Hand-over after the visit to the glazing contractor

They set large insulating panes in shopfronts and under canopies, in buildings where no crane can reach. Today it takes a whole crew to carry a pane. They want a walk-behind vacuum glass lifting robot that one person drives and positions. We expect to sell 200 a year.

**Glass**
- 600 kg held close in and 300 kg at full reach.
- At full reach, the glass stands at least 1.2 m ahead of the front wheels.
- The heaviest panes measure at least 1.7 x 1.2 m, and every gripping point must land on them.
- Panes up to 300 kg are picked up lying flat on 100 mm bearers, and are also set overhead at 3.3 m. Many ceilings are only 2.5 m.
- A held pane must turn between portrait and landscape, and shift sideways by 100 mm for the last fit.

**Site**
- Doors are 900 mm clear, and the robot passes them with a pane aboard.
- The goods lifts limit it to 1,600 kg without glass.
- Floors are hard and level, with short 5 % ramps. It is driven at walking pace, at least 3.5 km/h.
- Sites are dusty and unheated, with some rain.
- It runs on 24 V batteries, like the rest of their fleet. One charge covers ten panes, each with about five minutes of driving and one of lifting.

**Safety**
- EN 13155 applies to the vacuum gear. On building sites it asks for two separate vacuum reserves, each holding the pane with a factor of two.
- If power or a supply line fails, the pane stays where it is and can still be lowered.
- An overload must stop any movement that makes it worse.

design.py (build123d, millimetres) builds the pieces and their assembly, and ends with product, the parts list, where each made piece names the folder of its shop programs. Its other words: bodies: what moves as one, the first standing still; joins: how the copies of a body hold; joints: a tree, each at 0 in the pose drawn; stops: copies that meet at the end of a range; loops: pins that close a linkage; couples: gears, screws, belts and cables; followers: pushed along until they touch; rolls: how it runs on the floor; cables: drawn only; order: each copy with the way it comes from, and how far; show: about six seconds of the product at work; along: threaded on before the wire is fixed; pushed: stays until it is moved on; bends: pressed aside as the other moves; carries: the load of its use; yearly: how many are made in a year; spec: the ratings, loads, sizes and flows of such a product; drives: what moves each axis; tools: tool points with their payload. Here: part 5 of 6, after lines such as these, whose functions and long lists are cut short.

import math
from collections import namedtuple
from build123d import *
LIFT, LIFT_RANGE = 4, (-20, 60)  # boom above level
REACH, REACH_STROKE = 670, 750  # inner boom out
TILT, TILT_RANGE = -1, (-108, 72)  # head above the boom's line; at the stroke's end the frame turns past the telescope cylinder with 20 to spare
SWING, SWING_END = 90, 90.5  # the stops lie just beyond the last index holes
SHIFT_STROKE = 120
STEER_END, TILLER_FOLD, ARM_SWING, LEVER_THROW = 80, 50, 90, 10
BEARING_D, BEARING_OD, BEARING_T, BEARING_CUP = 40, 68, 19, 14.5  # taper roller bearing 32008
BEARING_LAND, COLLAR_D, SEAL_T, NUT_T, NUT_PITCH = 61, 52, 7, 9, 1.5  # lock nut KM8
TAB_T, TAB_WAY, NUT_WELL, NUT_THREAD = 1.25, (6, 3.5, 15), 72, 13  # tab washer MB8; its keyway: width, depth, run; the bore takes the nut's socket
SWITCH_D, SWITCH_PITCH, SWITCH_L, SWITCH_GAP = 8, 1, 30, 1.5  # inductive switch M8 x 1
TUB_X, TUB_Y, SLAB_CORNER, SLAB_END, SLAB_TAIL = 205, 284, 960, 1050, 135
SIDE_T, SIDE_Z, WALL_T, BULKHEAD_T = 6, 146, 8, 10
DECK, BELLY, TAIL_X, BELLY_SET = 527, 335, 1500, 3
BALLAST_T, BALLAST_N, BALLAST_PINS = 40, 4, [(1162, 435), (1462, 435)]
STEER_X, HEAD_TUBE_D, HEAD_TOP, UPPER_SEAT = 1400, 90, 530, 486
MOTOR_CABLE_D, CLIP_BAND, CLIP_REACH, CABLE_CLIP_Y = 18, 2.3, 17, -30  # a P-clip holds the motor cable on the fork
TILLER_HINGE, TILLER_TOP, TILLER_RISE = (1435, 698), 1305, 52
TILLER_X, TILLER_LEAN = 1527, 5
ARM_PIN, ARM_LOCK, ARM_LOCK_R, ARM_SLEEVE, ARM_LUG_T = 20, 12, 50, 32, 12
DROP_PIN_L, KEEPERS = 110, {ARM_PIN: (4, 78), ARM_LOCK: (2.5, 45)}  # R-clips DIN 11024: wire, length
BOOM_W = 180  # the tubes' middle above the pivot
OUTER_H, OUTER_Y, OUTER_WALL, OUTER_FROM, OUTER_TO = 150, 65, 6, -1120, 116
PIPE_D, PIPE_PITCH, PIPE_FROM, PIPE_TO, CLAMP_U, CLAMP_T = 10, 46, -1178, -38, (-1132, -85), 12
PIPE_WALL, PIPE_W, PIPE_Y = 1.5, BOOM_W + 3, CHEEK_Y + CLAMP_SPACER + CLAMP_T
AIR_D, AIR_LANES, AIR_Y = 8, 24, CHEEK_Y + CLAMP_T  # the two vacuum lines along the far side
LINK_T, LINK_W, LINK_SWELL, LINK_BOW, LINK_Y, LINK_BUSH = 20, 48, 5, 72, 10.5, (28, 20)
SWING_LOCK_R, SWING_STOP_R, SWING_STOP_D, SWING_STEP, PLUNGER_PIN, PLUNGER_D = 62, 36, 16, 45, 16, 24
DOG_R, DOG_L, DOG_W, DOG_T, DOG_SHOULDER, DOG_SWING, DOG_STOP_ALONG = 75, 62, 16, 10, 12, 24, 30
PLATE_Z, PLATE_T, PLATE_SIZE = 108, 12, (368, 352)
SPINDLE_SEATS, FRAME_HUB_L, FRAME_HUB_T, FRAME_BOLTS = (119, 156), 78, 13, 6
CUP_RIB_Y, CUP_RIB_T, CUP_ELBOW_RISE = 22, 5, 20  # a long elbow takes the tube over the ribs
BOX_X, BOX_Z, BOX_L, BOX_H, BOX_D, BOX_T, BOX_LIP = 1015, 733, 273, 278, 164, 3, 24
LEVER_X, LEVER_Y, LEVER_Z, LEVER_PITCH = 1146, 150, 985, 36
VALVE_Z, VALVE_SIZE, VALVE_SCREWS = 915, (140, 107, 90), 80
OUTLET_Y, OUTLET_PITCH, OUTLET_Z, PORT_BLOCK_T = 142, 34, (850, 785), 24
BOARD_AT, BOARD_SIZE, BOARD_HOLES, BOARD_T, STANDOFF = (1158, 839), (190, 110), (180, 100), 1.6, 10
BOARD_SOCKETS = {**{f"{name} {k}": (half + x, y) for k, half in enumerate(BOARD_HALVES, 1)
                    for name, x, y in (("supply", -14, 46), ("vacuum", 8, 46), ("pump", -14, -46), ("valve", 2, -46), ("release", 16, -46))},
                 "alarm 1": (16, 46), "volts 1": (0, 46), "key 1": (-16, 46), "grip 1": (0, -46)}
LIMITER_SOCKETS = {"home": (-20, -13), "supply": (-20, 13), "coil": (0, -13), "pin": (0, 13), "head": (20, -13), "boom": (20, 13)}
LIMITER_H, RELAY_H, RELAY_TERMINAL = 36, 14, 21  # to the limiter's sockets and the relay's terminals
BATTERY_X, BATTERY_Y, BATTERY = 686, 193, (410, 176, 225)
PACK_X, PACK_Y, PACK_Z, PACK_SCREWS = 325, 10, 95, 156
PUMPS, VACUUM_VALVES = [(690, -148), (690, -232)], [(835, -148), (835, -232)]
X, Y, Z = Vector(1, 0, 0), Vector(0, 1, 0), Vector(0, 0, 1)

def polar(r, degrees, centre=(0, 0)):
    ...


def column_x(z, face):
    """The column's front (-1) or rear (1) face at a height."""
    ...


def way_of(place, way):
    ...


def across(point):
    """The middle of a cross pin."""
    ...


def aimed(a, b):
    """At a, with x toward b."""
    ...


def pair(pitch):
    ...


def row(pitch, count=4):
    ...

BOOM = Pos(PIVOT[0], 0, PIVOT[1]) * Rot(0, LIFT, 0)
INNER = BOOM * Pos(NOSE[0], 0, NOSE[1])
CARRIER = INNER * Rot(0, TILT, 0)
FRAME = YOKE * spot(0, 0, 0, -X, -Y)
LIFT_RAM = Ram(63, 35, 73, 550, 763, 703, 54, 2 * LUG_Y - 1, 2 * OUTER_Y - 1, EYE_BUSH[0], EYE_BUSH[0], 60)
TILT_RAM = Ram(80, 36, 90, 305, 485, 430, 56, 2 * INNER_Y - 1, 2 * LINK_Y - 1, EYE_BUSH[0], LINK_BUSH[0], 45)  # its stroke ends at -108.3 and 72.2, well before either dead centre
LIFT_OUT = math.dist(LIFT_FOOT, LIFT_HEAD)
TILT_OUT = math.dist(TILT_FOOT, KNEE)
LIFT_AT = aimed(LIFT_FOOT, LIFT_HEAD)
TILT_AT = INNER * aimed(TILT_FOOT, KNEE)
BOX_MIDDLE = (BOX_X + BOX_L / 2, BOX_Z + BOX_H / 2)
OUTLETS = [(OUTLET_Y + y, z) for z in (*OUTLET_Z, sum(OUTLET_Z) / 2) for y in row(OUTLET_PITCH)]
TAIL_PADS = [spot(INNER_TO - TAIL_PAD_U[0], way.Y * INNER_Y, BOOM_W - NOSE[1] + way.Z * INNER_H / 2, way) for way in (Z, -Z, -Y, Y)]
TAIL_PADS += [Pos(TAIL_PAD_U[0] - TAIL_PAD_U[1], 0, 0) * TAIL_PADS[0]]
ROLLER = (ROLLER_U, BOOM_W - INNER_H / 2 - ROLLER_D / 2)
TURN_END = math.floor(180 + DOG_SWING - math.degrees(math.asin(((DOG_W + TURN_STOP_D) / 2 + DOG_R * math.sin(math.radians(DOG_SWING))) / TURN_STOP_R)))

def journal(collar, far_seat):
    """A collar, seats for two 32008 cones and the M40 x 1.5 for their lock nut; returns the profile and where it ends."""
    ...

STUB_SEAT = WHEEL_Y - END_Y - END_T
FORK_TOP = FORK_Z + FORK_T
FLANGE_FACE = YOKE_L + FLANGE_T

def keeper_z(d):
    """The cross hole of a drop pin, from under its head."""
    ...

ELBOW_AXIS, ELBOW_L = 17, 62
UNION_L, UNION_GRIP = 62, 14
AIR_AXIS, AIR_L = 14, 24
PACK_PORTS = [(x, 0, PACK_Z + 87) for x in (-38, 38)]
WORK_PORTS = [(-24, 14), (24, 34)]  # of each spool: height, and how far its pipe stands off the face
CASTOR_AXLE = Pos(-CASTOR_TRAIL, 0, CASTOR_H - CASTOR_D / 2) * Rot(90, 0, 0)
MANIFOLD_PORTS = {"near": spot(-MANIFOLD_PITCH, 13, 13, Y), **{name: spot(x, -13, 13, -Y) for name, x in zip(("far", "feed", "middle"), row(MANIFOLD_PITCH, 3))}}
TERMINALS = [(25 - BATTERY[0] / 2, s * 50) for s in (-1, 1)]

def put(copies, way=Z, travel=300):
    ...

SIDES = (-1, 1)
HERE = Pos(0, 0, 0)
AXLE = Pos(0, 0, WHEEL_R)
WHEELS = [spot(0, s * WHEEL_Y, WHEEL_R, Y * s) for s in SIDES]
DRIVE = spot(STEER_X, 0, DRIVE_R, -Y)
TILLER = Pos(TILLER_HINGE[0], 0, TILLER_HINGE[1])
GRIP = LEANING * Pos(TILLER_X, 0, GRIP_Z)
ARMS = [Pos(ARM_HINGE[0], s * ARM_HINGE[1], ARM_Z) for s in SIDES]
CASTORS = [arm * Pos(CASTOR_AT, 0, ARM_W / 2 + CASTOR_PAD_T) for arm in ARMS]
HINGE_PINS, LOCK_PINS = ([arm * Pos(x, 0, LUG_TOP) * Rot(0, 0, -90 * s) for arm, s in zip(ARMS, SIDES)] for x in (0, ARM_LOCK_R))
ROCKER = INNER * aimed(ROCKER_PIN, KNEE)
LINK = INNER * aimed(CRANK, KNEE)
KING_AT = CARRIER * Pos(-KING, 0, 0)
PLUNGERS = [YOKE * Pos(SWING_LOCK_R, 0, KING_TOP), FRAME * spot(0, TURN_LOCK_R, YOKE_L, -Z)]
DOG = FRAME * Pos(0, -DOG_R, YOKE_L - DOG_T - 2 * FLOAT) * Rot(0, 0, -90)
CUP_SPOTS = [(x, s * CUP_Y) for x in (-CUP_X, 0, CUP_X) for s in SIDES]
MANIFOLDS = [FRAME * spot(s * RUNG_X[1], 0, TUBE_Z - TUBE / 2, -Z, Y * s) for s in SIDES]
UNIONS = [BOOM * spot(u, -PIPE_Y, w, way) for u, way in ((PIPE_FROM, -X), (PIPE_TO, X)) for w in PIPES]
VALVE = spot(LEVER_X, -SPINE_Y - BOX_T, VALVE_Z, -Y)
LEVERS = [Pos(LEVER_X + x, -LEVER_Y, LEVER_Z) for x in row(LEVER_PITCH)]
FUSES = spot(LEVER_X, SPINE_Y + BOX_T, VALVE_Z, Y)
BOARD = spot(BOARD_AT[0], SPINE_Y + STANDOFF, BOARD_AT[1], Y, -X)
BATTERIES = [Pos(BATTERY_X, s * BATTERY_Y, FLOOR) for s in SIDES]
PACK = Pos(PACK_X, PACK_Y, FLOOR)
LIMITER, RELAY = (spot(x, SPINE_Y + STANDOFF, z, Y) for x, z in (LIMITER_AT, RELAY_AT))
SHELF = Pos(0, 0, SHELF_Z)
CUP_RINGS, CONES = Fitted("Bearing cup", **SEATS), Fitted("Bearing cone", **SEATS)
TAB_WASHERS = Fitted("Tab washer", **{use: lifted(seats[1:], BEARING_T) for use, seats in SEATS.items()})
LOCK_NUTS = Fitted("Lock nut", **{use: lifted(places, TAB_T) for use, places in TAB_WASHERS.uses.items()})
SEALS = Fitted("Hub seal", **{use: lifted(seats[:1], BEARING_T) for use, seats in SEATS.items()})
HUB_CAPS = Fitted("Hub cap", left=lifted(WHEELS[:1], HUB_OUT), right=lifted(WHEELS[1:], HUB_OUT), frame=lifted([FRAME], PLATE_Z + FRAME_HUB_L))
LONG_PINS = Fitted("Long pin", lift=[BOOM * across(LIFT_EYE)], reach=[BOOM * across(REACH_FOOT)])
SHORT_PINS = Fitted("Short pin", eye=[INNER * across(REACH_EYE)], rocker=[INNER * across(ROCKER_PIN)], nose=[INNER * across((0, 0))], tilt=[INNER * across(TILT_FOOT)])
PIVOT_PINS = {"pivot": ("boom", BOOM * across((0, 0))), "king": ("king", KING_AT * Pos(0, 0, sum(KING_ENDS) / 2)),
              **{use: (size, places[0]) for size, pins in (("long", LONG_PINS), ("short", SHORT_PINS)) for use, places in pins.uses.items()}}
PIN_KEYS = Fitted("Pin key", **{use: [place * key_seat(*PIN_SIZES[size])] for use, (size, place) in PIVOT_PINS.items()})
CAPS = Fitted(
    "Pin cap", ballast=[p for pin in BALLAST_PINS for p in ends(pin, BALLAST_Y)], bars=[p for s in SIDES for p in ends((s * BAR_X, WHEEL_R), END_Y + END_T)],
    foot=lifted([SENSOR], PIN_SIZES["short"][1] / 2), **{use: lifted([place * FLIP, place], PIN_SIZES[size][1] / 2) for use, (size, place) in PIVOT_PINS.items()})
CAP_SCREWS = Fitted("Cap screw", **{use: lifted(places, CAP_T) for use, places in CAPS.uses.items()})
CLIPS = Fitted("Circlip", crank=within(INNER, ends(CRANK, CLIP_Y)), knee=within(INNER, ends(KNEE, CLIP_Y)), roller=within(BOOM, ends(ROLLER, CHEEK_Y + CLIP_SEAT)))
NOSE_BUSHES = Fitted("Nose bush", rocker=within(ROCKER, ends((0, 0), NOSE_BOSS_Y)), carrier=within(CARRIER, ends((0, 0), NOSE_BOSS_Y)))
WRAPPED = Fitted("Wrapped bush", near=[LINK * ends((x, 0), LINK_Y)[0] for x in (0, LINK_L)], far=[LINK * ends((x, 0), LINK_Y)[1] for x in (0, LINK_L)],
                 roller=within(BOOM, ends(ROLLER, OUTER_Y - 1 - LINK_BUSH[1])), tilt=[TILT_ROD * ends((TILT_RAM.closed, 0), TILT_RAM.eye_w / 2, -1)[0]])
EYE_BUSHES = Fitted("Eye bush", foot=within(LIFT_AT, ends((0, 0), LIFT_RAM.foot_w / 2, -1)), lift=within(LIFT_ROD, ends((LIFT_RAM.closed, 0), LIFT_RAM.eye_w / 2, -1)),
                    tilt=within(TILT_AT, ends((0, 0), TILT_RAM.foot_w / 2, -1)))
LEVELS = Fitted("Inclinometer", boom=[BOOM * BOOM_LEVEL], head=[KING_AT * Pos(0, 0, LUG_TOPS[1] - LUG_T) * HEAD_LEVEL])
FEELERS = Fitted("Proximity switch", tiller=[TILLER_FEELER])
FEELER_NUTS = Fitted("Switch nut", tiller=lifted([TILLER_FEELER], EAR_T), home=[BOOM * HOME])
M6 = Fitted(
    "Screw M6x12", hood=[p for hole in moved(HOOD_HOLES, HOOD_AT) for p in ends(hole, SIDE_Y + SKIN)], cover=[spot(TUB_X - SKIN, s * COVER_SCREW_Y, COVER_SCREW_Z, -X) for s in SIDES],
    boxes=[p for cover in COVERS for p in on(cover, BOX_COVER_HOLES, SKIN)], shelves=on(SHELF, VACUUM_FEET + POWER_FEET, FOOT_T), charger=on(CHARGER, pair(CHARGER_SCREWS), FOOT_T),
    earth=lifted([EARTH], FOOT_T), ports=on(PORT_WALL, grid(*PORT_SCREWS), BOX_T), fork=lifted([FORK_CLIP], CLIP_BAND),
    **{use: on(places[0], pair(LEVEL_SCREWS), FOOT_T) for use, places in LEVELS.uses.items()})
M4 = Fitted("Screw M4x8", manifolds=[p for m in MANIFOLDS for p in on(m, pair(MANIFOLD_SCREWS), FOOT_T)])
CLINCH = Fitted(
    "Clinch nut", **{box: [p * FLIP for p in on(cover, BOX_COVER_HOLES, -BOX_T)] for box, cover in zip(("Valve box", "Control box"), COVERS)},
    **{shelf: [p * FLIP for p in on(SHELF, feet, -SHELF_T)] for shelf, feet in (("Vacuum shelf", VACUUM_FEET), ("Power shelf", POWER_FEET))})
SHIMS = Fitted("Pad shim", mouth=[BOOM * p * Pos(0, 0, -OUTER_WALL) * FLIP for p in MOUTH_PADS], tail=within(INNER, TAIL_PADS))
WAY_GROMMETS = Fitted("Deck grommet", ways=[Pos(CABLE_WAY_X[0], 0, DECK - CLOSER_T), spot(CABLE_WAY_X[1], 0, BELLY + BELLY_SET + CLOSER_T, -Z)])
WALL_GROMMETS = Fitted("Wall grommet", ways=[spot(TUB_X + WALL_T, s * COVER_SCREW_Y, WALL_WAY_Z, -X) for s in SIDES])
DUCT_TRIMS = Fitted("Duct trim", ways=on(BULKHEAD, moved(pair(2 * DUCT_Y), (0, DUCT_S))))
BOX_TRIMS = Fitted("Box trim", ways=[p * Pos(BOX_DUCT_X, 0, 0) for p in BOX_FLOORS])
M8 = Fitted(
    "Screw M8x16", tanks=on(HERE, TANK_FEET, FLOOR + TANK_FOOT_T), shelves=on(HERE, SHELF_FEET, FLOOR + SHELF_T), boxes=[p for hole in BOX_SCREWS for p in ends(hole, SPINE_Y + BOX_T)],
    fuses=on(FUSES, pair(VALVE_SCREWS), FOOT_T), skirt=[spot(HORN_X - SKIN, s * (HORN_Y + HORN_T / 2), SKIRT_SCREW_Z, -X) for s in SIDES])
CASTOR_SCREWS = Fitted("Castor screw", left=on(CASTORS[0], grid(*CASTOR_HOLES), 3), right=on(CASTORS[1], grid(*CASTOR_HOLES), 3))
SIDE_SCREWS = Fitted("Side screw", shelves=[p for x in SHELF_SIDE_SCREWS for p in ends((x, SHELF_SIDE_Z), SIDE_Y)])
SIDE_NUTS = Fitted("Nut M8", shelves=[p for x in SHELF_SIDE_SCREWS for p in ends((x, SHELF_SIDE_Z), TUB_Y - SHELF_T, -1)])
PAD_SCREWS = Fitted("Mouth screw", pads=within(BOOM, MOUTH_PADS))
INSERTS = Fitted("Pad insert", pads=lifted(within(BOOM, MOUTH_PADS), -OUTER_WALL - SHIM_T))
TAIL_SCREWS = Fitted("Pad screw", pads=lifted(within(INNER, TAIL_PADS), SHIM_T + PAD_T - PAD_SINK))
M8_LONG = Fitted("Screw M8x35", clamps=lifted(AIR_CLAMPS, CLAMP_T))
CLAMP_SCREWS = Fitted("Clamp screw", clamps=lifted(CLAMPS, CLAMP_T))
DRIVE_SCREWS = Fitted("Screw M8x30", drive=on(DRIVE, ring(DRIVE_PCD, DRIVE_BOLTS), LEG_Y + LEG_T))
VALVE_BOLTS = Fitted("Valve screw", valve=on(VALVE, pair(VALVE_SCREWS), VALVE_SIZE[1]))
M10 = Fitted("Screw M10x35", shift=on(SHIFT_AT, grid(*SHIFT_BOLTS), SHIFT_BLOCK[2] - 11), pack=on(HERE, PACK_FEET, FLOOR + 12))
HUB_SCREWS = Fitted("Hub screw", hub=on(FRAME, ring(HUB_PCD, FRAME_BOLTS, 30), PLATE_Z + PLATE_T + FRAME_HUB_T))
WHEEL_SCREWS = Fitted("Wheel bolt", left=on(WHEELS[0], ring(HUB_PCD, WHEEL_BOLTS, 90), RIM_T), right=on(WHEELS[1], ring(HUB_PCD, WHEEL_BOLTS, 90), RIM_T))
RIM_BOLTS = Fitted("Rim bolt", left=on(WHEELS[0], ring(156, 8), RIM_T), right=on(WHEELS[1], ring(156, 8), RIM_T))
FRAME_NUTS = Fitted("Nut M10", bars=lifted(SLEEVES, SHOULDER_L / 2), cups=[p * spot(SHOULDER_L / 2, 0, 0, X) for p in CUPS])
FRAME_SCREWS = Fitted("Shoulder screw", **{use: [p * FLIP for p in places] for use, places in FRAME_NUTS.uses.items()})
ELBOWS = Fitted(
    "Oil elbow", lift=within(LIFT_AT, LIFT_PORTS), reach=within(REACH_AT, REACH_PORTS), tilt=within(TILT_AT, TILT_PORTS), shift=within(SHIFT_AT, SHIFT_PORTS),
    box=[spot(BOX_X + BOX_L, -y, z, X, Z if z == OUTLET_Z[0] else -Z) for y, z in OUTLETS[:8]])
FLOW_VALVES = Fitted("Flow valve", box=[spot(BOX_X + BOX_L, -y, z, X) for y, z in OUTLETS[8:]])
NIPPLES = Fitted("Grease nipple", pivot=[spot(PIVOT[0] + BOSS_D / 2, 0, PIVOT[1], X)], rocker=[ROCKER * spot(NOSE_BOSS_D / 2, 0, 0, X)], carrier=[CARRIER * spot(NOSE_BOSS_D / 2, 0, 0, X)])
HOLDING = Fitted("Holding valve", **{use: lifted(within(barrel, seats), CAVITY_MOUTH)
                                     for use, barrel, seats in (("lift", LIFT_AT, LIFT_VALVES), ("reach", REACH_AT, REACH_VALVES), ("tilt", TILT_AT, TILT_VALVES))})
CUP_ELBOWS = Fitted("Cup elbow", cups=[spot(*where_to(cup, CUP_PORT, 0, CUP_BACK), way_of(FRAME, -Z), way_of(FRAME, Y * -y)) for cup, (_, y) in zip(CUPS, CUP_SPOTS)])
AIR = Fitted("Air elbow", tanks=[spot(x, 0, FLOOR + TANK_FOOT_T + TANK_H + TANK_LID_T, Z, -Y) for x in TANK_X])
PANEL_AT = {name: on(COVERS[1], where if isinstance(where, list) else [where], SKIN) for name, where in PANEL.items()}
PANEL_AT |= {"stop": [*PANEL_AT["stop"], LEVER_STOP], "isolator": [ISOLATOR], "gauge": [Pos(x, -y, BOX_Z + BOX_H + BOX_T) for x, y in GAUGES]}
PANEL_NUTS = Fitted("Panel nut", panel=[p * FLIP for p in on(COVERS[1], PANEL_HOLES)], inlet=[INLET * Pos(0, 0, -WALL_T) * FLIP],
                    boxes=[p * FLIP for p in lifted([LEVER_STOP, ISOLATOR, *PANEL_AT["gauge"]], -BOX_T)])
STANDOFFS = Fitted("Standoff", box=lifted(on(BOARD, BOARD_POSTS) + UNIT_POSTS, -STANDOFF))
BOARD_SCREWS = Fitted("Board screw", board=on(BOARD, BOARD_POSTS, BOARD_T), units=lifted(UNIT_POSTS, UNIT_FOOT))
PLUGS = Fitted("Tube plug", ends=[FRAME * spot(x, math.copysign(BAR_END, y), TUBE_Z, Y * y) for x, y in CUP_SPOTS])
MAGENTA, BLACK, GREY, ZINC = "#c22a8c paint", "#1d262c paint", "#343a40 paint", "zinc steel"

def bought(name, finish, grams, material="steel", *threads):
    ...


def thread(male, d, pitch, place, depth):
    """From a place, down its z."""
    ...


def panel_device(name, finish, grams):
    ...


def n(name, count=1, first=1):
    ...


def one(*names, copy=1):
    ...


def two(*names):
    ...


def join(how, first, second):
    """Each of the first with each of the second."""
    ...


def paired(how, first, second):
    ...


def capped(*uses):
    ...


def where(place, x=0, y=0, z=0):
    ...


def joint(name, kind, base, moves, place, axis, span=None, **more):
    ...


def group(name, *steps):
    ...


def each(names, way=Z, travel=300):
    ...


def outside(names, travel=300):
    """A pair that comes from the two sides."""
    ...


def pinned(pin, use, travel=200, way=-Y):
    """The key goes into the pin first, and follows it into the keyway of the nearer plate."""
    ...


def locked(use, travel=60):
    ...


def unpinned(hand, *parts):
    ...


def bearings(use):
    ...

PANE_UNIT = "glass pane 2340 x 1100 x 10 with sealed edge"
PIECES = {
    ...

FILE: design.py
    "Proximity switch": bought("inductive switch M8 x 1, 24 V, 2 mm, flush", "nickel", 12, "brass", thread(True, SWITCH_D, SWITCH_PITCH, Pos(0, 0, SWITCH_L), SWITCH_L)),
    "Cable clip": bought("rubber-lined P-clip 18 x 15", ZINC, 16),
    "Emergency stop": panel_device("emergency stop 22 mm, 40 mm mushroom, twist release, 2 NC", "red plastic", 60), "Key switch": panel_device("key switch 22 mm, 2 NO", "chrome", 70),
    "Isolator": panel_device("two-pole battery isolator 24 V 200 A", "red plastic", 180), "Release button": panel_device("push button 22 mm in a shroud, 1 NO", "green plastic", 45),
    "Grip button": panel_device("push button 22 mm, 2 NC", "black plastic", 35),
    "Vacuum switch": panel_device("digital vacuum switch 24 V, two outputs", "white plastic", 70), "Battery meter": panel_device("panel voltmeter 22 mm, 24 V", "red plastic", 25),
    "Alarm": panel_device("flashing buzzer 22 mm, 24 V", "red plastic", 30),
    "Vacuum gauge": panel_device("vacuum gauge 40 mm for a 22 mm panel hole, 0 to -100 kPa, with a red field", "stainless steel", 70),
    "Panel nut": bought("panel nut M22 x 1.5", "black plastic", 3, "PA6", thread(False, 22, 1.5, Pos(0, 0, 6), 6)),
    "Glass pane": {**bought(PANE_UNIT, "clear", 62600, "glass"), "prop": True}, "Pane edge seal": {**bought(PANE_UNIT, "black plastic", 900, "PVC"), "prop": True},
}
for name, far_seat in (("Stub axle", STUB_SEAT), ("Steering shaft", UPPER_SEAT - FORK_TOP), ("Spindle", SPINDLE_SEATS[1] - FLANGE_FACE)):
    PIECES[name]["threads"] = [thread(True, BEARING_D, NUT_PITCH, Pos(0, 0, journal(0, far_seat)[1]), NUT_THREAD + 2)]

HANDS = ("left", "right")
ARM_PIECES = ("Stabiliser arm", "Arm sleeve", "Arm end", "Castor pad", "Castor plate")
HEAD_PIECES = one("Tiller head", "Left grip", "Right grip", "Belly button", "Horn button", "Left button", "Right button") + two("Throttle")
BODIES = {
    "chassis": one("Floor slab"),
    "axle": two("Guide bar", "Axle plate", "Stub axle") + one("Shift rod", "Shift rod screw") + capped("bars") + CONES(*HANDS) + TAB_WASHERS(*HANDS) + LOCK_NUTS(*HANDS),
    **{f"{hand} wheel": one("Wheel hub", "Rim", "Tyre", copy=k) + CUP_RINGS(hand) + SEALS(hand) + HUB_CAPS(hand) + WHEEL_SCREWS(hand) + RIM_BOLTS(hand) for k, hand in enumerate(HANDS, 1)},
    "fork": one("Fork top", "Fork leg", "Steering shaft", "Drive gear case", "Drive motor", "Drive brake", "Tiller block", "Cross pin", "Tiller bolt", "Disc washer", "Tiller nut", "Cable clip")
    + two("Tiller ear", "Tiller stop", "Friction washer") + DRIVE_SCREWS("drive") + CONES("steer") + TAB_WASHERS("steer") + LOCK_NUTS("steer") + M6("fork") + FEELERS("tiller") + FEELER_NUTS("tiller"),
    "drive wheel": one("Drive hub", "Drive rim", "Drive tyre"),
    "tiller": one("Tiller tube", "Tiller sleeve", "Head screw", "Head nut") + HEAD_PIECES,
    **{f"{hand} arm": one(*ARM_PIECES, copy=k) + CASTOR_SCREWS(hand) for k, hand in enumerate(HANDS, 1)},
    **{f"{hand} lock pin": one("Lock pin", copy=k) for k, hand in enumerate(HANDS, 1)},
    **{f"{hand} lock clip": one("Lock clip", copy=k) for k, hand in enumerate(HANDS, 1)},
    **{f"{hand} castor": one("Castor fork", copy=k) for k, hand in enumerate(HANDS, 1)},
    **{f"{hand} castor wheel": one("Castor wheel", "Castor tread", copy=k) for k, hand in enumerate(HANDS, 1)},
    **{f"lever {k}": one("Lever", "Lever knob", copy=k) for k in range(1, 5)},
    "lift barrel": one("Lift barrel") + ELBOWS("lift") + HOLDING("lift") + EYE_BUSHES("foot"),
    "lift rod": one("Lift rod", "Lift eye") + EYE_BUSHES("lift"),
    "boom": one("Outer boom", "Lifting bar", "Mouth bridge", "Tail cap", "Boom pin", "Roller pin", "Telescope barrel") + two("Boom cheek", "Saddle plate", "Mouth cheek", "Tail cheek", "Oil pipe", "Clamp spacer")
    + n("Mouth pad", 3) + SHIMS("mouth") + n("Pipe clamp", 4) + n("Line clamp", 4) + n("Hose union", 4) + INSERTS("pads") + PAD_SCREWS("pads") + M8_LONG("clamps") + LONG_PINS("lift", "reach") + capped("pivot", "lift", "reach")
    + CLAMP_SCREWS("clamps") + CLIPS("roller") + ELBOWS("reach") + HOLDING("reach") + one("Home switch") + FEELER_NUTS("home") + LEVELS("boom") + M6("boom"),
    "roller": one("Roller") + WRAPPED("roller"),
    "inner boom": one("Inner boom", "Boom diaphragm", "Nose tie", "Telescope rod", "Telescope eye") + two("Nose plate") + n("Tail pad", 5) + SHIMS("tail") + TAIL_SCREWS("pads") + SHORT_PINS("eye", "rocker", "nose", "tilt")
    + capped("eye", "rocker", "nose", "tilt"),
    "tilt barrel": one("Tilt barrel") + ELBOWS("tilt") + HOLDING("tilt") + EYE_BUSHES("tilt"),
    "tilt rod": one("Tilt rod", "Tilt eye") + WRAPPED("tilt"),
    "rocker": two("Rocker plate") + ["Nose boss-1", "Link pin-2"] + NOSE_BUSHES("rocker") + NIPPLES("rocker") + CLIPS("knee"),
    "near link": ["Curved link-1"] + WRAPPED("near"),
    "far link": ["Curved link-2"] + WRAPPED("far"),
    "carrier": two("Carrier plate") + one("Index lug", "Swing lug", "Carrier web", "King pin", "King washer", "Link pin", "Link spacer") + ["Nose boss-2"] + NOSE_BUSHES("carrier") + NIPPLES("carrier") + CLIPS("crank") + capped("king")
    + LEVELS("head") + M6("head"),
    "yoke": one("Upper yoke", "Lower yoke", "Swing stop", "Yoke flange", "Spindle", "Dog screw") + two("Swing bush", "Plunger body", "Dog stop") + CONES("frame") + TAB_WASHERS("frame") + LOCK_NUTS("frame"),
    "stop dog": one("Stop dog"),
    "swing plunger": ["Plunger knob-1"],
    "turn plunger": ["Plunger knob-2"],

    # Each cup rocks a few degrees on its shoulder screw, and vacuum holds the pane on the cups
    "frame": one("Frame hub", "Centre plate", "Rotation stop", "Glass pane", "Pane edge seal") + two("Rail", "Rung", "Manifold rung", "Cup stub", "Crossbar", "Manifold") + n("Bar sleeve", 4)
    + n("Cup back", 6) + n("Cup pad", 6) + CUP_RINGS("frame") + SEALS("frame") + HUB_CAPS("frame") + HUB_SCREWS("hub") + FRAME_SCREWS("bars", "cups") + FRAME_NUTS("bars", "cups")
    + M4("manifolds") + CUP_ELBOWS("cups") + PLUGS("ends"),
}

# Welds are MIG fillets; the hood, covers and boxes are TIG-welded along their outside corners.
# Screws that have no lock nut go in with medium thread locker.
JOINS = [
    *join("weld", one("Floor slab"), two("Side plate", "Spine plate", "Horn", "Lift lug", "Lower lug", "Battery stop") + one("Front wall", "Bulkhead", "Throat plate")),
    *join("weld", two("Side plate"), one("Front wall", "Bulkhead")), *join("weld", two("Horn"), one("Front wall")), *paired("weld", two("Side plate"), two("Upper lug")),
    *join("weld", two("Spine plate"), one("Bulkhead", "Column front", "Column back", "Deck plate", "Belly plate", "Tail plate", "Throat plate", "Column boss")),
    *join("weld", one("Head tube"), one("Deck plate", "Belly plate")), ["Steering stop-1", "Belly plate-1", "weld"],
    *paired("press", two("Arm stop") * 2, two("Upper lug", "Lower lug")),
    *join("press", two("Boom bush"), one("Column boss")), *paired("press", n("Guide bush", 4), two("Horn") * 2),
    *join("weld", one("Hood top"), two("Hood bevel")), *paired("weld", two("Hood bevel"), two("Hood band")), *join("weld", one("Nose cover"), two("Nose cheek")),
    *join("weld", one("Valve box"), one("Valve lid", "Box floor")), *join("weld", one("Control box"), ["Control lid-1", "Box floor-2"]), *join("press", STANDOFFS("box"), one("Control box")),
    *[j for sheet in CLINCH.uses for j in join("press", CLINCH(sheet), one(sheet))],
    *paired("weld", two("Reservoir tube") * 2, two("Reservoir foot", "Reservoir lid")),
    *join("glue", one("Vacuum shelf"), n("Battery strip", 2)), *join("glue", one("Power shelf"), n("Battery strip", 2, 3)),
    *paired("weld", two("Axle plate"), two("Stub axle")),
    *[j for use, seat in (("left", "Wheel hub-1"), ("right", "Wheel hub-2"), ("steer", "Head tube-1"), ("frame", "Frame hub-1"))
      for j in join("press", [seat], CUP_RINGS(use) + SEALS(use) + HUB_CAPS(use))], ["Stem seal-1", "Head tube-1", "press"],
    *join("weld", one("Fork top"), one("Fork leg", "Steering shaft")), *join("weld", one("Tiller block"), two("Tiller ear")), ["Tiller sleeve-1", "Tiller tube-1", "weld"],
    *join("press", one("Cross pin"), one("Steering shaft", "Tiller block")), *join("press", two("Tiller stop"), two("Tiller ear")),
    *paired("weld", two("Stabiliser arm") * 3, two("Arm sleeve", "Arm end", "Castor pad")), *paired("rests", two("Hinge pin"), two("Upper lug")), *paired("clamp", two("Hinge clip"), two("Hinge pin")),
    *join("weld", one("Outer boom"), two("Boom cheek", "Saddle plate", "Mouth cheek", "Tail cheek") + one("Mouth bridge")),
    *join("weld", one("Lifting bar"), two("Saddle plate")), *join("weld", one("Mouth bridge"), two("Mouth cheek")), *join("weld", one("Tail cap"), two("Tail cheek")),
    *join("clamp", two("Oil pipe"), ["Pipe clamp-2", "Pipe clamp-4"]),
    *paired("crimp", n("Hose union", 4), two("Oil pipe") * 2),  # a nut drives a cutting ring into the pipe, and can be undone
    *paired("press", INSERTS("pads"), n("Mouth pad", 3)),  # pressed in hot
    *join("press", one("Roller"), WRAPPED("roller")), *join("weld", one("Inner boom", "Nose tie"), two("Nose plate")), *join("weld", one("Inner boom"), one("Boom diaphragm")),
    *paired("press", PIN_KEYS(*PIVOT_PINS), one("Boom pin", "King pin") + LONG_PINS(*LONG_PINS.uses) + SHORT_PINS(*SHORT_PINS.uses)), *join("press", one("Tilt eye"), WRAPPED("tilt")),
    *[j for use, tube in (("foot", "Lift barrel"), ("lift", "Lift eye"), ("tilt", "Tilt barrel")) for j in join("press", one(tube), EYE_BUSHES(use))],
    *join("weld", ["Nose boss-1"], two("Rocker plate")), *join("press", ["Nose boss-1"], NOSE_BUSHES("rocker")), *join("press", ["Nose boss-2"], NOSE_BUSHES("carrier")),
    *join("press", ["Curved link-1"], WRAPPED("near")), *join("press", ["Curved link-2"], WRAPPED("far")),
    *join("weld", two("Carrier plate"), ["Nose boss-2"] + one("Index lug", "Swing lug", "Carrier web")),
    *join("weld", one("Yoke flange"), one("Upper yoke", "Lower yoke", "Spindle")), *paired("press", two("Swing bush"), one("Upper yoke", "Lower yoke")), ["Swing stop-1", "Upper yoke-1", "press"],
    *join("press", two("Dog stop"), one("Yoke flange")), ["Rotation stop-1", "Centre plate-1", "weld"],
    *join("weld", two("Rail"), two("Rung", "Manifold rung") + one("Centre plate")), *join("weld", two("Rung"), one("Centre plate")),
    *paired("weld", two("Rail"), two("Cup stub")), *paired("weld", two("Rail") * 2, n("Bar sleeve", 4)),
    *paired("press", PLUGS("ends"), ["Crossbar-1", "Crossbar-1", "Cup stub-1", "Cup stub-2", "Crossbar-2", "Crossbar-2"]),
]

PANE_AHEAD = {"swing lock": PLUNGER_PIN, "swing": -SWING}
JOINTS = [
    joint("travel", "hinge", "fork", "drive wheel", DRIVE, Z),
    joint("steer", "hinge", "chassis", "fork", Pos(STEER_X, 0, DECK), Z, [-STEER_END, STEER_END], holds_by="hand"),
    joint("tiller", "hinge", "fork", "tiller", TILLER, Y, [0, TILLER_FOLD], holds_by=["Friction washer-1", "Tiller sleeve-1"]),
    joint("side shift", "slide", "chassis", "axle", AXLE, Y, [-SHIFT_STROKE / 2, SHIFT_STROKE / 2]),
    *[joint(f"{hand} wheel", "hinge", "axle", f"{hand} wheel", Pos(wheel.position), -Y) for hand, wheel in zip(HANDS, WHEELS)],
    joint("lift", "hinge", "chassis", "boom", BOOM, Y, [a - LIFT for a in LIFT_RANGE], after={**PANE_AHEAD, "tilt": -68}),
    joint("lift barrel", "hinge", "chassis", "lift barrel", LIFT_AT, Y),
    joint("lift stroke", "slide", "lift barrel", "lift rod", LIFT_AT * Pos(LIFT_RAM.long, 0, 0), X, [LIFT_RAM.closed - LIFT_OUT, LIFT_RAM.closed + LIFT_RAM.stroke - LIFT_OUT]),
    joint("telescope", "slide", "boom", "inner boom", BOOM * Pos(OUTER_FROM, 0, BOOM_W), -X, [-REACH, REACH_STROKE - REACH]),
    joint("roller", "hinge", "boom", "roller", BOOM * across(ROLLER), Z),
    joint("tilt", "hinge", "inner boom", "carrier", INNER, Y, [a - TILT for a in TILT_RANGE], after=PANE_AHEAD),
    joint("rocker", "hinge", "inner boom", "rocker", ROCKER, Y),
    *[joint(f"{which} link", "hinge", "carrier", f"{which} link", LINK * Pos(0, s * (LINK_Y + LINK_T / 2), 0), Y) for which, s in zip(("near", "far"), SIDES)],
    joint("tilt barrel", "hinge", "inner boom", "tilt barrel", TILT_AT, Y),
    joint("tilt stroke", "slide", "tilt barrel", "tilt rod", TILT_AT * Pos(TILT_RAM.long, 0, 0), X, [TILT_RAM.closed - TILT_OUT, TILT_RAM.closed + TILT_RAM.stroke - TILT_OUT]),
    joint("swing lock", "slide", "yoke", "swing plunger", PLUNGERS[0], Z, [0, PLUNGER_PIN]),
    joint("swing", "hinge", "carrier", "yoke", KING_AT, Z, [-SWING_END - SWING, SWING_END - SWING], after={"swing lock": PLUNGER_PIN}, holds_by=["Plunger knob-1", "Index lug-1"]),
    joint("turn lock", "slide", "yoke", "turn plunger", PLUNGERS[1], Z, [0, PLUNGER_PIN]),
    joint("rotation", "hinge", "yoke", "frame", FRAME * Pos(0, 0, PLATE_Z), Z, [-TURN_END, TURN_END], after={"turn lock": PLUNGER_PIN}, holds_by=["Plunger knob-2", "Centre plate-1"]),
    joint("stop dog", "hinge", "yoke", "stop dog", DOG * Pos(0, 0, DOG_T / 2), Z, [-DOG_SWING, DOG_SWING]),
    # The arms swing out as they are stowed, castor up; to bear, each is drawn off its hinge pin and put back castor down
    *[j for k, (hand, s, arm, castor, pin) in enumerate(zip(HANDS, SIDES, ARMS, CASTORS, LOCK_PINS), 1) for j in (
        joint(f"{hand} lock clip", "slide", "chassis", f"{hand} lock clip", pin * Pos(0, 0, keeper_z(ARM_LOCK)), -X, [0, KEEPERS[ARM_LOCK][1]], loose=True),
        joint(f"{hand} lock pin", "slide", "chassis", f"{hand} lock pin", arm * Pos(ARM_LOCK_R, 0, 0), Z, [0, DROP_PIN_L + 5], loose=True, after=unpinned(hand, "clip")),
        joint(f"{hand} stabiliser", "hinge", "chassis", f"{hand} arm", arm, Z * s, [0, ARM_SWING], after=unpinned(hand, "clip", "pin"), holds_by=[f"Lock pin-{k}", f"Stabiliser arm-{k}"]),
        joint(f"{hand} castor", "hinge", f"{hand} arm", f"{hand} castor", castor, Z, after={**unpinned(hand, "clip", "pin"), f"{hand} stabiliser": ARM_SWING}),
        joint(f"{hand} castor wheel", "hinge", f"{hand} castor", f"{hand} castor wheel", castor * CASTOR_AXLE, Z))],
    *[joint(f"lever {k}", "hinge", "chassis", f"lever {k}", lever, X, [-LEVER_THROW, LEVER_THROW], holds_by="hand") for k, lever in enumerate(LEVERS, 1)],  # sprung to the middle
]

AHEAD, ABOVE, GLASSWARD = way_of(BOOM, -X), way_of(BOOM, Z), way_of(FRAME, Z)
ALONG_BAR, HEAD_UP = way_of(FRAME, Y), way_of(CARRIER, Z)
PANEL_DEVICES = one("Emergency stop", "Key switch", "Grip button", "Battery meter", "Alarm") + two("Release button", "Vacuum switch")
ORDER = [
    group("steering box", put("Belly plate-1"), each(one("Steering stop", "Head tube", "Deck plate"))),
    group("spine", put("Spine plate-2"), each(["@steering box"] + one("Throat plate", "Tail plate", "Column back", "Column front", "Spine plate", "Column boss"), -Y)),
    group("chassis", put("Floor slab-1"), put("@spine", X), put("Bulkhead-1", -X), each(two("Lift lug", "Battery stop") + one("Front wall")),
          each(two("Horn"), -X), outside(two("Side plate", "Upper lug")), each(two("Lower lug"), -Z)),
    put("@chassis"), *outside(two("Boom bush") + n("Guide bush", 4), 60), *each(two("Arm stop"), Z, 100), *NIPPLES.steps("pivot"),
    *[step for rings in (WAY_GROMMETS, WALL_GROMMETS, DUCT_TRIMS) for step in rings.steps("ways", travel=20)],
    put("Mains inlet-1", -X, 50), *PANEL_NUTS.steps("inlet", travel=45), {"put": ["Earth terminal-1"], "path": [(50, 0, 0), (0, 0, 300)]}, *M6.steps("earth"),
    # front axle
    put(one("Shift barrel", "Shift rod"), -Y, 220), *M10.steps("shift"), *ELBOWS.steps("shift", travel=20), *each(two("Guide bar"), -Y, 500),
    *[s for k, (hand, sense) in enumerate(zip(HANDS, SIDES), 1) for s in (
        group(f"{hand} axle end", put(f"Axle plate-{k}"), put(f"Stub axle-{k}", Y * sense)), put(f"@{hand} axle end", Y * sense, 60))],
    *CAPS.steps("bars", travel=20), *CAP_SCREWS.steps("bars"), put("Shift rod screw-1", -Y, 60),
    *[s for k, (hand, sense) in enumerate(zip(HANDS, SIDES), 1) for s in (
        group(f"{hand} hub", put(f"Wheel hub-{k}"), bearings(hand), SEALS.steps(hand)), put(f"@{hand} hub", Y * sense, 130), *locked(hand), *HUB_CAPS.steps(hand),
        put(one("Rim", "Tyre", copy=k) + RIM_BOLTS(hand), Y * sense, 130), *WHEEL_SCREWS.steps(hand))],
    # steering
    *bearings("steer"), *SEALS.steps("steer"),
    group("fork", put("Fork top-1"), put("Steering shaft-1"), put("Fork leg-1", -Z)), put("@fork", -Z, 340), *locked("steer", 160), put("Stem seal-1", Z, 140),
    put("Cable clip-1", -X, 15), *M6.steps("fork", travel=20),
    put(one("Drive gear case", "Drive motor", "Drive brake", "Drive hub", "Drive rim", "Drive tyre"), Y, 300), *DRIVE_SCREWS.steps("drive"),
    group("tiller foot", put("Tiller block-1"), outside(two("Tiller ear"))), put("@tiller foot", Z, 50), put("Cross pin-1", -Y, 60), *each(two("Tiller stop"), -Y, 80),
    group("tiller", put("Tiller tube-1"), put("Tiller sleeve-1", -Y, 60)), put("@tiller", way_of(aimed((0, 0), polar(1, TILLER_RISE - TILLER_LEAN)), X), 100),
    *each(two("Friction washer"), -X, 60), put("Tiller bolt-1", -Y, 100), *each(one("Disc washer", "Tiller nut"), Y, 40),
    put(HEAD_PIECES, way_of(GRIP, Z), 80), put("Head screw-1", -Y, 80), put("Head nut-1", Y, 20), *FEELERS.steps("tiller"), *FEELER_NUTS.steps("tiller"),
    # ballast and stabilisers
    *each(two("Ballast pin"), -Y, 320), *outside(n("Ballast plate", 2 * BALLAST_N), 260), *CAPS.steps("ballast"), *CAP_SCREWS.steps("ballast"),
    *[s for k, (hand, sense) in enumerate(zip(HANDS, SIDES), 1) for s in (
        group(f"{hand} arm", put(f"Stabiliser arm-{k}"), put(f"Arm sleeve-{k}"), put(f"Arm end-{k}", X), put(f"Castor pad-{k}"),
              put(one("Castor plate", "Castor fork", "Castor wheel", "Castor tread", copy=k)), CASTOR_SCREWS.steps(hand, travel=12)),
        put(f"@{hand} arm", Y * sense, 150), put(f"Hinge pin-{k}", Z, 120), put(f"Lock pin-{k}", Z, 120), *each(one("Hinge clip", "Lock clip", copy=k), Y * sense, 60))],
    # under the hood
    group("lift cylinder", put(one("Lift barrel", "Lift rod", "Lift eye")), EYE_BUSHES.steps("foot", "lift", travel=40, sense=-1), HOLDING.steps("lift", travel=40), ELBOWS.steps("lift")),
    put("@lift cylinder", Z, 520), put("Load sensor-1", Y, 130), *CAPS.steps("foot", travel=20), *CAP_SCREWS.steps("foot", travel=30),
    *[s for k in (1, 2) for s in (group(f"reservoir {k}", each(one("Reservoir foot", "Reservoir tube", "Reservoir lid", copy=k))), put(f"@reservoir {k}", Z, 520))],
    *M8.steps("tanks"), *AIR.steps("tanks"), put("Power pack-1", Z, 420), *M10.steps("pack"), *each(two("Battery"), Z, 520),
    *[s for k, name in enumerate(("Vacuum shelf", "Power shelf")) for s in (group(name, put(f"{name}-1"), CLINCH.steps(name, travel=10), each(n("Battery strip", 2, 1 + 2 * k), -Z, 30)), put(f"@{name}", Z, 520))],
    *M8.steps("shelves"), *SIDE_SCREWS.steps("shelves"), *SIDE_NUTS.steps("shelves", travel=20),
    *each(two("Vacuum pump", "Vacuum valve", "Contactor") + one("Traction controller", "Main fuse"), Z, 280), *M6.steps("shelves"), put("Charger-1", -X, 340), *M6.steps("charger"),
    # booms
    group("outer boom", put("Outer boom-1"), outside(two("Boom cheek", "Saddle plate", "Mouth cheek")), each(one("Lifting bar", "Mouth bridge"), ABOVE), each(two("Tail cheek") + one("Tail cap"), -AHEAD),
          put("Home switch-1", -ABOVE, 260), FEELER_NUTS.steps("home", travel=260), LEVELS.steps("boom", travel=260), M6.steps("boom", travel=260)),
    put("@outer boom", ABOVE, 300), *pinned("Boom pin-1", "pivot"), *pinned(LONG_PINS("lift"), "lift"),
    group("inner boom", put("Inner boom-1"), put("Boom diaphragm-1", AHEAD), outside(two("Nose plate")), put("Nose tie-1", ABOVE), SHIMS.steps("tail", travel=30), [put(pad, way_of(INNER * p, Z), 30) for pad, p in zip(n("Tail pad", 5), TAIL_PADS)], TAIL_SCREWS.steps("pads")),
    put("@inner boom", AHEAD, 650), *each(SHIMS("mouth"), AHEAD, 170),
    *[s for pad, insert in zip(n("Mouth pad", 3), INSERTS.steps("pads")) for s in (group(f"{pad} with insert", put(pad), insert), put(f"@{pad} with insert", AHEAD, 170))], *PAD_SCREWS.steps("pads"),
    group("roller", put("Roller-1"), WRAPPED.steps("roller")), put("@roller", -ABOVE, 70), put("Roller pin-1", -Y, 200), *CLIPS.steps("roller"),
    {"put": one("Telescope barrel", "Telescope rod", "Telescope eye"), "path": [tuple(-ABOVE * 15), tuple(AHEAD * 1500)]},
    *pinned(LONG_PINS("reach"), "reach"), *pinned(SHORT_PINS("eye"), "eye"), *HOLDING.steps("reach", travel=40), *ELBOWS.steps("reach"),
    *[group(f"oil pipe {k}", put(f"Oil pipe-{k}"), put(f"Hose union-{k}", AHEAD, 30), put(f"Hose union-{k + 2}", -AHEAD, 30)) for k in (1, 2)],
    *each(two("Clamp spacer") + ["Pipe clamp-1", "Pipe clamp-3", "@oil pipe 1", "@oil pipe 2", "Pipe clamp-2", "Pipe clamp-4"], -Y, 40), *CLAMP_SCREWS.steps("clamps"),
    *each(n("Line clamp", 4), Y, 40), *M8_LONG.steps("clamps"),
    # head
    group("rocker", put("Nose boss-1"), outside(two("Rocker plate")), NOSE_BUSHES.steps("rocker"), NIPPLES.steps("rocker")), put("@rocker", ABOVE, 300), *pinned(SHORT_PINS("rocker"), "rocker"),
    group("carrier", put("Swing lug-1"), each(one("Carrier web", "Index lug"), HEAD_UP), outside(two("Carrier plate")), put("Nose boss-2", -Y), NOSE_BUSHES.steps("carrier"), NIPPLES.steps("carrier"),
          LEVELS.steps("head"), M6.steps("head")),
    put("@carrier", AHEAD, 150), *pinned(SHORT_PINS("nose"), "nose"),
    group("tilt cylinder", put(one("Tilt barrel", "Tilt rod", "Tilt eye")), EYE_BUSHES.steps("tilt", travel=40, sense=-1), WRAPPED.steps("tilt", sense=-1), HOLDING.steps("tilt", travel=40), ELBOWS.steps("tilt")),
    put("@tilt cylinder", ABOVE, 150), *pinned(SHORT_PINS("tilt"), "tilt"),
    *[s for k, which in enumerate(("near", "far"), 1) for s in (group(f"{which} link", put(f"Curved link-{k}"), WRAPPED.steps(which)), put(f"@{which} link", ABOVE, 150))],
    put("Link spacer-1", AHEAD, 100), *each(two("Link pin"), -Y, 130), *CLIPS.steps("crank", "knee"),
    group("yoke", put("Yoke flange-1"), put("Spindle-1", GLASSWARD), each(one("Upper yoke", "Lower yoke"), -GLASSWARD), each(two("Swing bush"), -HEAD_UP, 20),
          each(two("Dog stop") + one("Stop dog", "Dog screw"), -GLASSWARD, 40)),
    group("frame", put("Centre plate-1"), put("Rotation stop-1", -GLASSWARD, 30), each(two("Rail", "Rung", "Manifold rung", "Cup stub") + n("Bar sleeve", 4) + one("Frame hub"), GLASSWARD), HUB_SCREWS.steps("hub"), bearings("frame"), SEALS.steps("frame"),
          each(two("Manifold"), -GLASSWARD), M4.steps("manifolds"), each(two("Crossbar"), ALONG_BAR), FRAME_SCREWS.steps("bars", travel=90), FRAME_NUTS.steps("bars"), PLUGS.steps("ends"),
          [put(one("Cup back", "Cup pad", copy=k), GLASSWARD, 70) for k in range(1, 7)], FRAME_SCREWS.steps("cups", travel=90), FRAME_NUTS.steps("cups"), CUP_ELBOWS.steps("cups")),
    # The centre plate lies on a ring anvil and the yoke hangs free in it, so the cap's press force passes no bearing
    group("swivel", put("@frame"), put("@yoke", -GLASSWARD, 150), locked("frame"), HUB_CAPS.steps("frame")),
    put("@swivel", GLASSWARD, 200), put("King washer-1", HEAD_UP, 20), *pinned("King pin-1", "king", 130, -HEAD_UP), put("Swing stop-1", HEAD_UP, 40),
    *[put(one("Plunger body", "Plunger knob", copy=k), way_of(p, Z), 35) for k, p in enumerate(PLUNGERS, 1)],
    # boxes and covers
    group("valve box", put("Valve box-1"), CLINCH.steps("Valve box", travel=10), put("Valve lid-1"), put("Box floor-1", -Z)), put("@valve box", -Y, 200),
    group("control box", put("Control box-1"), CLINCH.steps("Control box", travel=10), put("Control lid-1"), put("Box floor-2", -Z), each(STANDOFFS("box"), -Y, 20)), put("@control box", Y, 200),
    *M8.steps("boxes"), *BOX_TRIMS.steps("ways", travel=20, sense=-1),
    *each(["Emergency stop-2", "Isolator-1"], -X, 50), *each(two("Vacuum gauge"), Z, 50),
    *[{"put": [nut], "path": [tuple(way_of(p, Z * 45)), (20, 0, 0), (0, math.copysign(200, p.position.Y), 0)]} for nut, p in zip(PANEL_NUTS("boxes"), PANEL_NUTS.uses["boxes"])],
    {"put": ["Port block-1"], "path": [(-40, 0, 0), (0, -200, 0)]}, *M6.steps("ports"), *ELBOWS.steps("box"), *FLOW_VALVES.steps("box"),
    {"put": one("Valve block") + n("Lever", 4), "path": [(0, -10, 0), (0, 0, -95), (0, -200, 0)]}, *VALVE_BOLTS.steps("valve", travel=180), *each(n("Lever knob", 4), Z, 30),
    put("Fuse block-1", Y, 200), *M8.steps("fuses"), *each(one("Relay board", "Load limiter", "Home relay"), Y, 200), *BOARD_SCREWS.steps("board", "units"),
    group("panel", put("Control panel-1"), each(PANEL_DEVICES, Y, 60), PANEL_NUTS.steps("panel")), put("@panel", Y, 80), put("Valve cover-1", -Y, 40), *M6.steps("boxes"),
    group("nose cover", put("Nose cover-1"), outside(two("Nose cheek"))), put("@nose cover", -X, 350), *M6.steps("cover"), *M8.steps("skirt"),
    group("hood", put("Hood top-1"), outside(two("Hood bevel", "Hood band"))), {"put": ["@hood"], "path": [(-20, 0, 40), (-330, 0, 0), (0, 0, 100)]}, *M6.steps("hood"),
    put(one("Glass pane", "Pane edge seal"), GLASSWARD, 100),
]


# ======================================================================== Hoses and cables

def tip(body, place, point=(0, 0, 0), way=Z):
    """Where a line leaves a fitting or a terminal, and which way."""
    return body, Vector(where(place, *point)), way_of(place, Vector(way))


def via(body, frame, *points):
    return [(body, Vector(where(frame, *p))) for p in points]


def lying(*points):
    return via("chassis", HERE, *points)


def line(kind, start, stations, end):
    """At each station the line follows the circle through its neighbours."""
    stops = [start[:2], *stations, end[:2]]
    runs = [b[1] - a[1] for a, b in zip(stops, stops[1:])]
    ways = [start[2], *[a * b.length / a.length + b * a.length / b.length for a, b in zip(runs, runs[1:])], -end[2]]
    return {"d": kind[0], "finish": kind[1], "through": [[body, tuple(p), tuple(way.normalized())] for (body, p), way in zip(stops, ways)]}


def coil(a, b, turns, toward, phase=0, inside=0):
    """Points of a heat-set coil from a to b, five to a turn."""
    axis = Location(Plane(a, toward, Vector(b) - Vector(a)))
    return [where(axis, *polar(COIL_R - inside, phase + 72 * k), math.dist(a, b) * k / 5 / turns) for k in range(round(5 * turns) + 1)]


def oil(body, use, k):
    return tip(body, ELBOWS.uses[use][k], (ELBOW_L, 0, ELBOW_AXIS), X)


def union(k):
    return tip("boom", UNIONS[k], (0, 0, UNION_L - UNION_GRIP))


def air(body, use, k):
    return tip(body, AIR.uses[use][k], (AIR_L, 0, AIR_AXIS), X)


def fixed(point, way=Z):
    return tip("chassis", HERE, point, way)


def on_shelf(unit, x, y, z, way=Z):
    return tip("chassis", SHELF * Pos(*unit), (x, y, z), way)


def terminal(battery, y):
    return tip("chassis", BATTERIES[battery], (TERMINALS[0][0], y, BATTERY[2] + 13))


def socket(name):
    return tip("chassis", BOARD, (*BOARD_SOCKETS[name], BOARD_T))


def fuse(x):
    return tip("chassis", FUSES, (x, 0, 32))


def limiter(name):
    return tip("chassis", LIMITER, (*LIMITER_SOCKETS[name], LIMITER_H))


def relay(x, end):
    """The coil's end (1), or the contact's (-1)."""
    return tip("chassis", RELAY, (x, end * RELAY_TERMINAL, RELAY_H))


def contacts(name, k=0, x=0):
    return tip("chassis", PANEL_AT[name][k], (x, 0, -42), -Z)


def panel_lead(kind, start, end):
    """With a loop, so that the panel can be laid aside while it is plugged in."""
    a, b = start[1], end[1]
    up = 1 if a.Z + b.Z < 2 * BOX_MIDDLE[1] else -1
    return line(kind, start, lying((a.X, a.Y - 24, a.Z + 24 * up), ((a.X + b.X) / 2, 135, BOX_MIDDLE[1] + up * (BOX_H / 2 - 20)), (b.X, b.Y + 24, b.Z + 24 * up)), end)


def duct(y, z):
    """Straight through the bulkhead, from the rear."""
    x = column_x(z, -1) - BULKHEAD_T / 2
    return lying((x + 25, y, z), (x - 25, y, z))


def drop(x, y):
    """Down through the floor of a box."""
    return lying((x, y, BOX_Z))


HOSE, PIPE, AIR_LINE, SENSE_LINE = (13, "black rubber"), (8, "zinc steel"), (AIR_D, "#d9dcd6 plastic"), (4, "#d9dcd6 plastic")
PLUS, MINUS, MOTOR_CABLE, LOOM, LEAD = (10, "red rubber"), (10, "black rubber"), (MOTOR_CABLE_D, "black rubber"), (8, "black rubber"), (4, "black rubber")  # 35, 35, 2 x 16 + 2 x 1, 12 x 1, 4 x 0.5 mm2, thin-walled
SPIRAL_LEAD = (4, AIR_LINE[1])  # 4 x 0.25 mm2
FEED, RETURN, MAINS, EARTH_WIRE = (4, "red rubber"), (4, "black rubber"), (7, "black rubber"), (3, "green rubber")  # 4, 4, 3 x 1, 1.5 mm2
COIL_R, LONG_COIL = 25, ((60, 95, -175), (1020, 125, 0), 14, Y)
OUTLET_X = BOX_X + BOX_L + ELBOW_AXIS
LANES = [-y for y, _ in OUTLETS[:4]]


def behind_pivot(k):
    """From an upper outlet, round the boom's pivot."""
    return via("chassis", HERE, (OUTLET_X + 20, LANES[k], 985)) + via("boom", BOOM, (192 + 6 * k, -98 - 15 * k, 45))


def under_box(k):
    return lying((OUTLET_X - 30, LANES[k], 645), (1195, LANES[k] - 3, 612), (1100, -98 - 29 * k, 622)) + duct(-100 - 28 * k, 601)


def forward(y):
    """Along the near side of the reservoirs, and through the front wall."""
    return lying((870, y + 70, 590), (660, y + 85, 575), (450, y + 40, 520), (300, y, 435), (TUB_X, y + 10, 412))

def work_pipe(spool, port, outlet, *points):
    """Inside the valve box, from a spool's port to the back of the port block."""
    y, out = WORK_PORTS[port]
    start = tip("chassis", VALVE, (row(LEVER_PITCH)[spool], y - 8.5, VALVE_SIZE[1] + out), -Y)
    return line(PIPE, start, lying(*points), fixed((BOX_X + BOX_L - BOX_T - PORT_BLOCK_T, -OUTLETS[outlet][0], OUTLETS[outlet][1]), -X))


HOSES = [
    # the four levers work lift, tilt, telescope and side shift, in this order
    work_pipe(0, 0, 4, (1104, -176, 812), (1160, -138, 768), (1212, -100, 778)), work_pipe(0, 1, 5, (1100, -198, 820), (1150, -168, 770), (1208, -133, 778)),
    work_pipe(1, 0, 0, (1138, -174, 835), (1178, -128, 818), (1218, -98, 840)), work_pipe(1, 1, 1, (1134, -198, 845), (1175, -160, 806), (1218, -131, 836)),
    work_pipe(2, 0, 2, (1173, -179, 853), (1200, -168, 839), (1232, -161, 846)), work_pipe(2, 1, 3, (1173, -199, 877), (1200, -193, 854)),
    work_pipe(3, 0, 6, (1200, -183, 840), (1217, -170, 798)), work_pipe(3, 1, 7, (1200, -203, 845), (1216, -198, 800)),
    line(HOSE, oil("chassis", "box", 0), behind_pivot(0) + via("boom", BOOM, (125, -101, 135)), union(2)),
    line(HOSE, oil("chassis", "box", 1), behind_pivot(1) + via("boom", BOOM, (140, -108, 165)), union(3)),
    line(HOSE, oil("chassis", "box", 2), behind_pivot(2) + via("boom", BOOM, (85, -126, 140), (-130, -122, 125), (-300, -75, 48), (-400, -54, 42), (-600, -54, 42)), oil("boom", "reach", 0)),
    line(HOSE, oil("chassis", "box", 3), behind_pivot(3) + via("boom", BOOM, (85, -143, 153), (-130, -145, 165), (-255, -142, 158), (-308, -100, 112)), oil("boom", "reach", 1)),
    line(HOSE, union(1), via("inner boom", INNER, (860, -96, 50), (625, -90, -85), (430, -88, -45), (322, -86, 140), (348, -62, 295)), oil("tilt barrel", "tilt", 0)),
    line(HOSE, union(0), via("inner boom", INNER, (930, -96, -15), (760, -90, -145), (580, -106, -130), (490, -90, 50), (545, -88, 260), (622, -50, 335)), oil("tilt barrel", "tilt", 1)),
    line(HOSE, oil("chassis", "box", 4), under_box(0) + lying((905, -65, 565), (855, -15, 490)), oil("lift barrel", "lift", 1)),
    line(HOSE, oil("chassis", "box", 5), under_box(1) + lying((860, -85, 615), (765, -68, 618), (716, -15, 675)), oil("lift barrel", "lift", 0)),
    line(HOSE, oil("chassis", "box", 6), under_box(2) + forward(-148) + lying((120, -95, 385), (40, -20, 315), (35, 22, 255)), oil("chassis", "shift", 1)),
    line(HOSE, oil("chassis", "box", 7), under_box(3) + forward(-172) + lying((110, -166, 385), (35, -170, 320), (42, -173, 268)), oil("chassis", "shift", 0)),
    # pressure and return
    *[line(HOSE, fixed((x, -105, VALVE_Z - VALVE_SIZE[2] / 2), -Z), drop(x, -110) + lying((x - 30, y, 665)) + duct(y, 633) + lying((860, y + 20, 645), (650, y + 30, 615), (450, y / 2, 550), (PACK_X + port[0] + 10, 0, 460)),
           tip("chassis", PACK, port)) for x, y, port in ((1100, -110, PACK_PORTS[1]), (1130, -135, PACK_PORTS[0]))],
]


def manifold(k, port):
    return tip("frame", MANIFOLDS[k] * MANIFOLD_PORTS[port], (0, 0, 8))


def cup_line(k):
    """Each manifold serves the middle cup of one row and both end cups of the other, so that the pane's centre lies among its three."""
    x, y = CUP_SPOTS[k]
    s = (1 if y > 0 else -1) * (-1 if x else 1)
    port = "middle" if not x else "near" if s * x > 0 else "far"
    turns = coil((545, -205, 138), (545, -300, 138), 3, -Z)
    way = {"middle": [(375, 60, 106), (300, 175, 108), *coil((270, 222, 138), (100, 290, 138), 5, -Z)],
           "near": [(516, -40, 104), (505, -185, 110), *turns],
           "far": [(390, -55, 106), (300, -145, 102), (190, -168, 100), (-190, -168, 100), (-470, -190, 108), *[(-a, b, c) for a, b, c in turns]]}[port]
    return line(AIR_LINE, manifold(s > 0, port), via("frame", FRAME, *[(s * a, s * b, c) for a, b, c in way]), tip("frame", CUP_ELBOWS.places[k], (AIR_L, 0, AIR_AXIS + CUP_ELBOW_RISE), X))


def vacuum_feed(k):
    """From a manifold, near the spindle into the long coil, along the far side of boom and column, to a valve block. The coil pays out half a turn of the frame each way."""
    lane, w = 12 * k, PIPE_W + pair(AIR_LANES)[k][0]
    on_frame = ([(-385, -8, 102), (-290, -90, 90), (-180, -170, 84), (-60, -200, 80)], [(385, -8, 98), (290, -100, 86), (190, -175, 70)])[k]
    return line(AIR_LINE, manifold(k, "feed"), via("frame", FRAME, *on_frame) + via("inner boom", INNER, (lane - 60, 20 + lane, -185 - lane), *coil(*LONG_COIL, 180 * k + 180))
                + via("boom", BOOM, (-1235, 102, w - 25), *[(u + end, AIR_Y, w) for u in CLAMP_U for end in (-40, -15, 15, 40)], (100, 94, w - 55), (160 + lane, 96, -30))
                + lying((1310 + lane, 100, 930), (1300 + lane, 100, 740), (1220, 98 + lane, 655)) + duct(98 + lane, 638)
                + lying((905 - lane, 40, 655), (890 - lane, -80 - 3 * lane, 665), (880, VACUUM_VALVES[k][1], 560)), on_shelf(VACUUM_VALVES[k], 16, 0, 34))


def board_lead(name, lane, points, end):
    """From the relay board, across the bay to the vacuum shelf."""
    x = socket(name)[1].X
    way = lying((x, 100, 775)) + drop(min(x, 1175 + 4 * lane), 110) + duct(96 + 8 * lane, 600)
    return line(LEAD, socket(name), way + lying((920, 30, 560 + 6 * lane), *points), end)
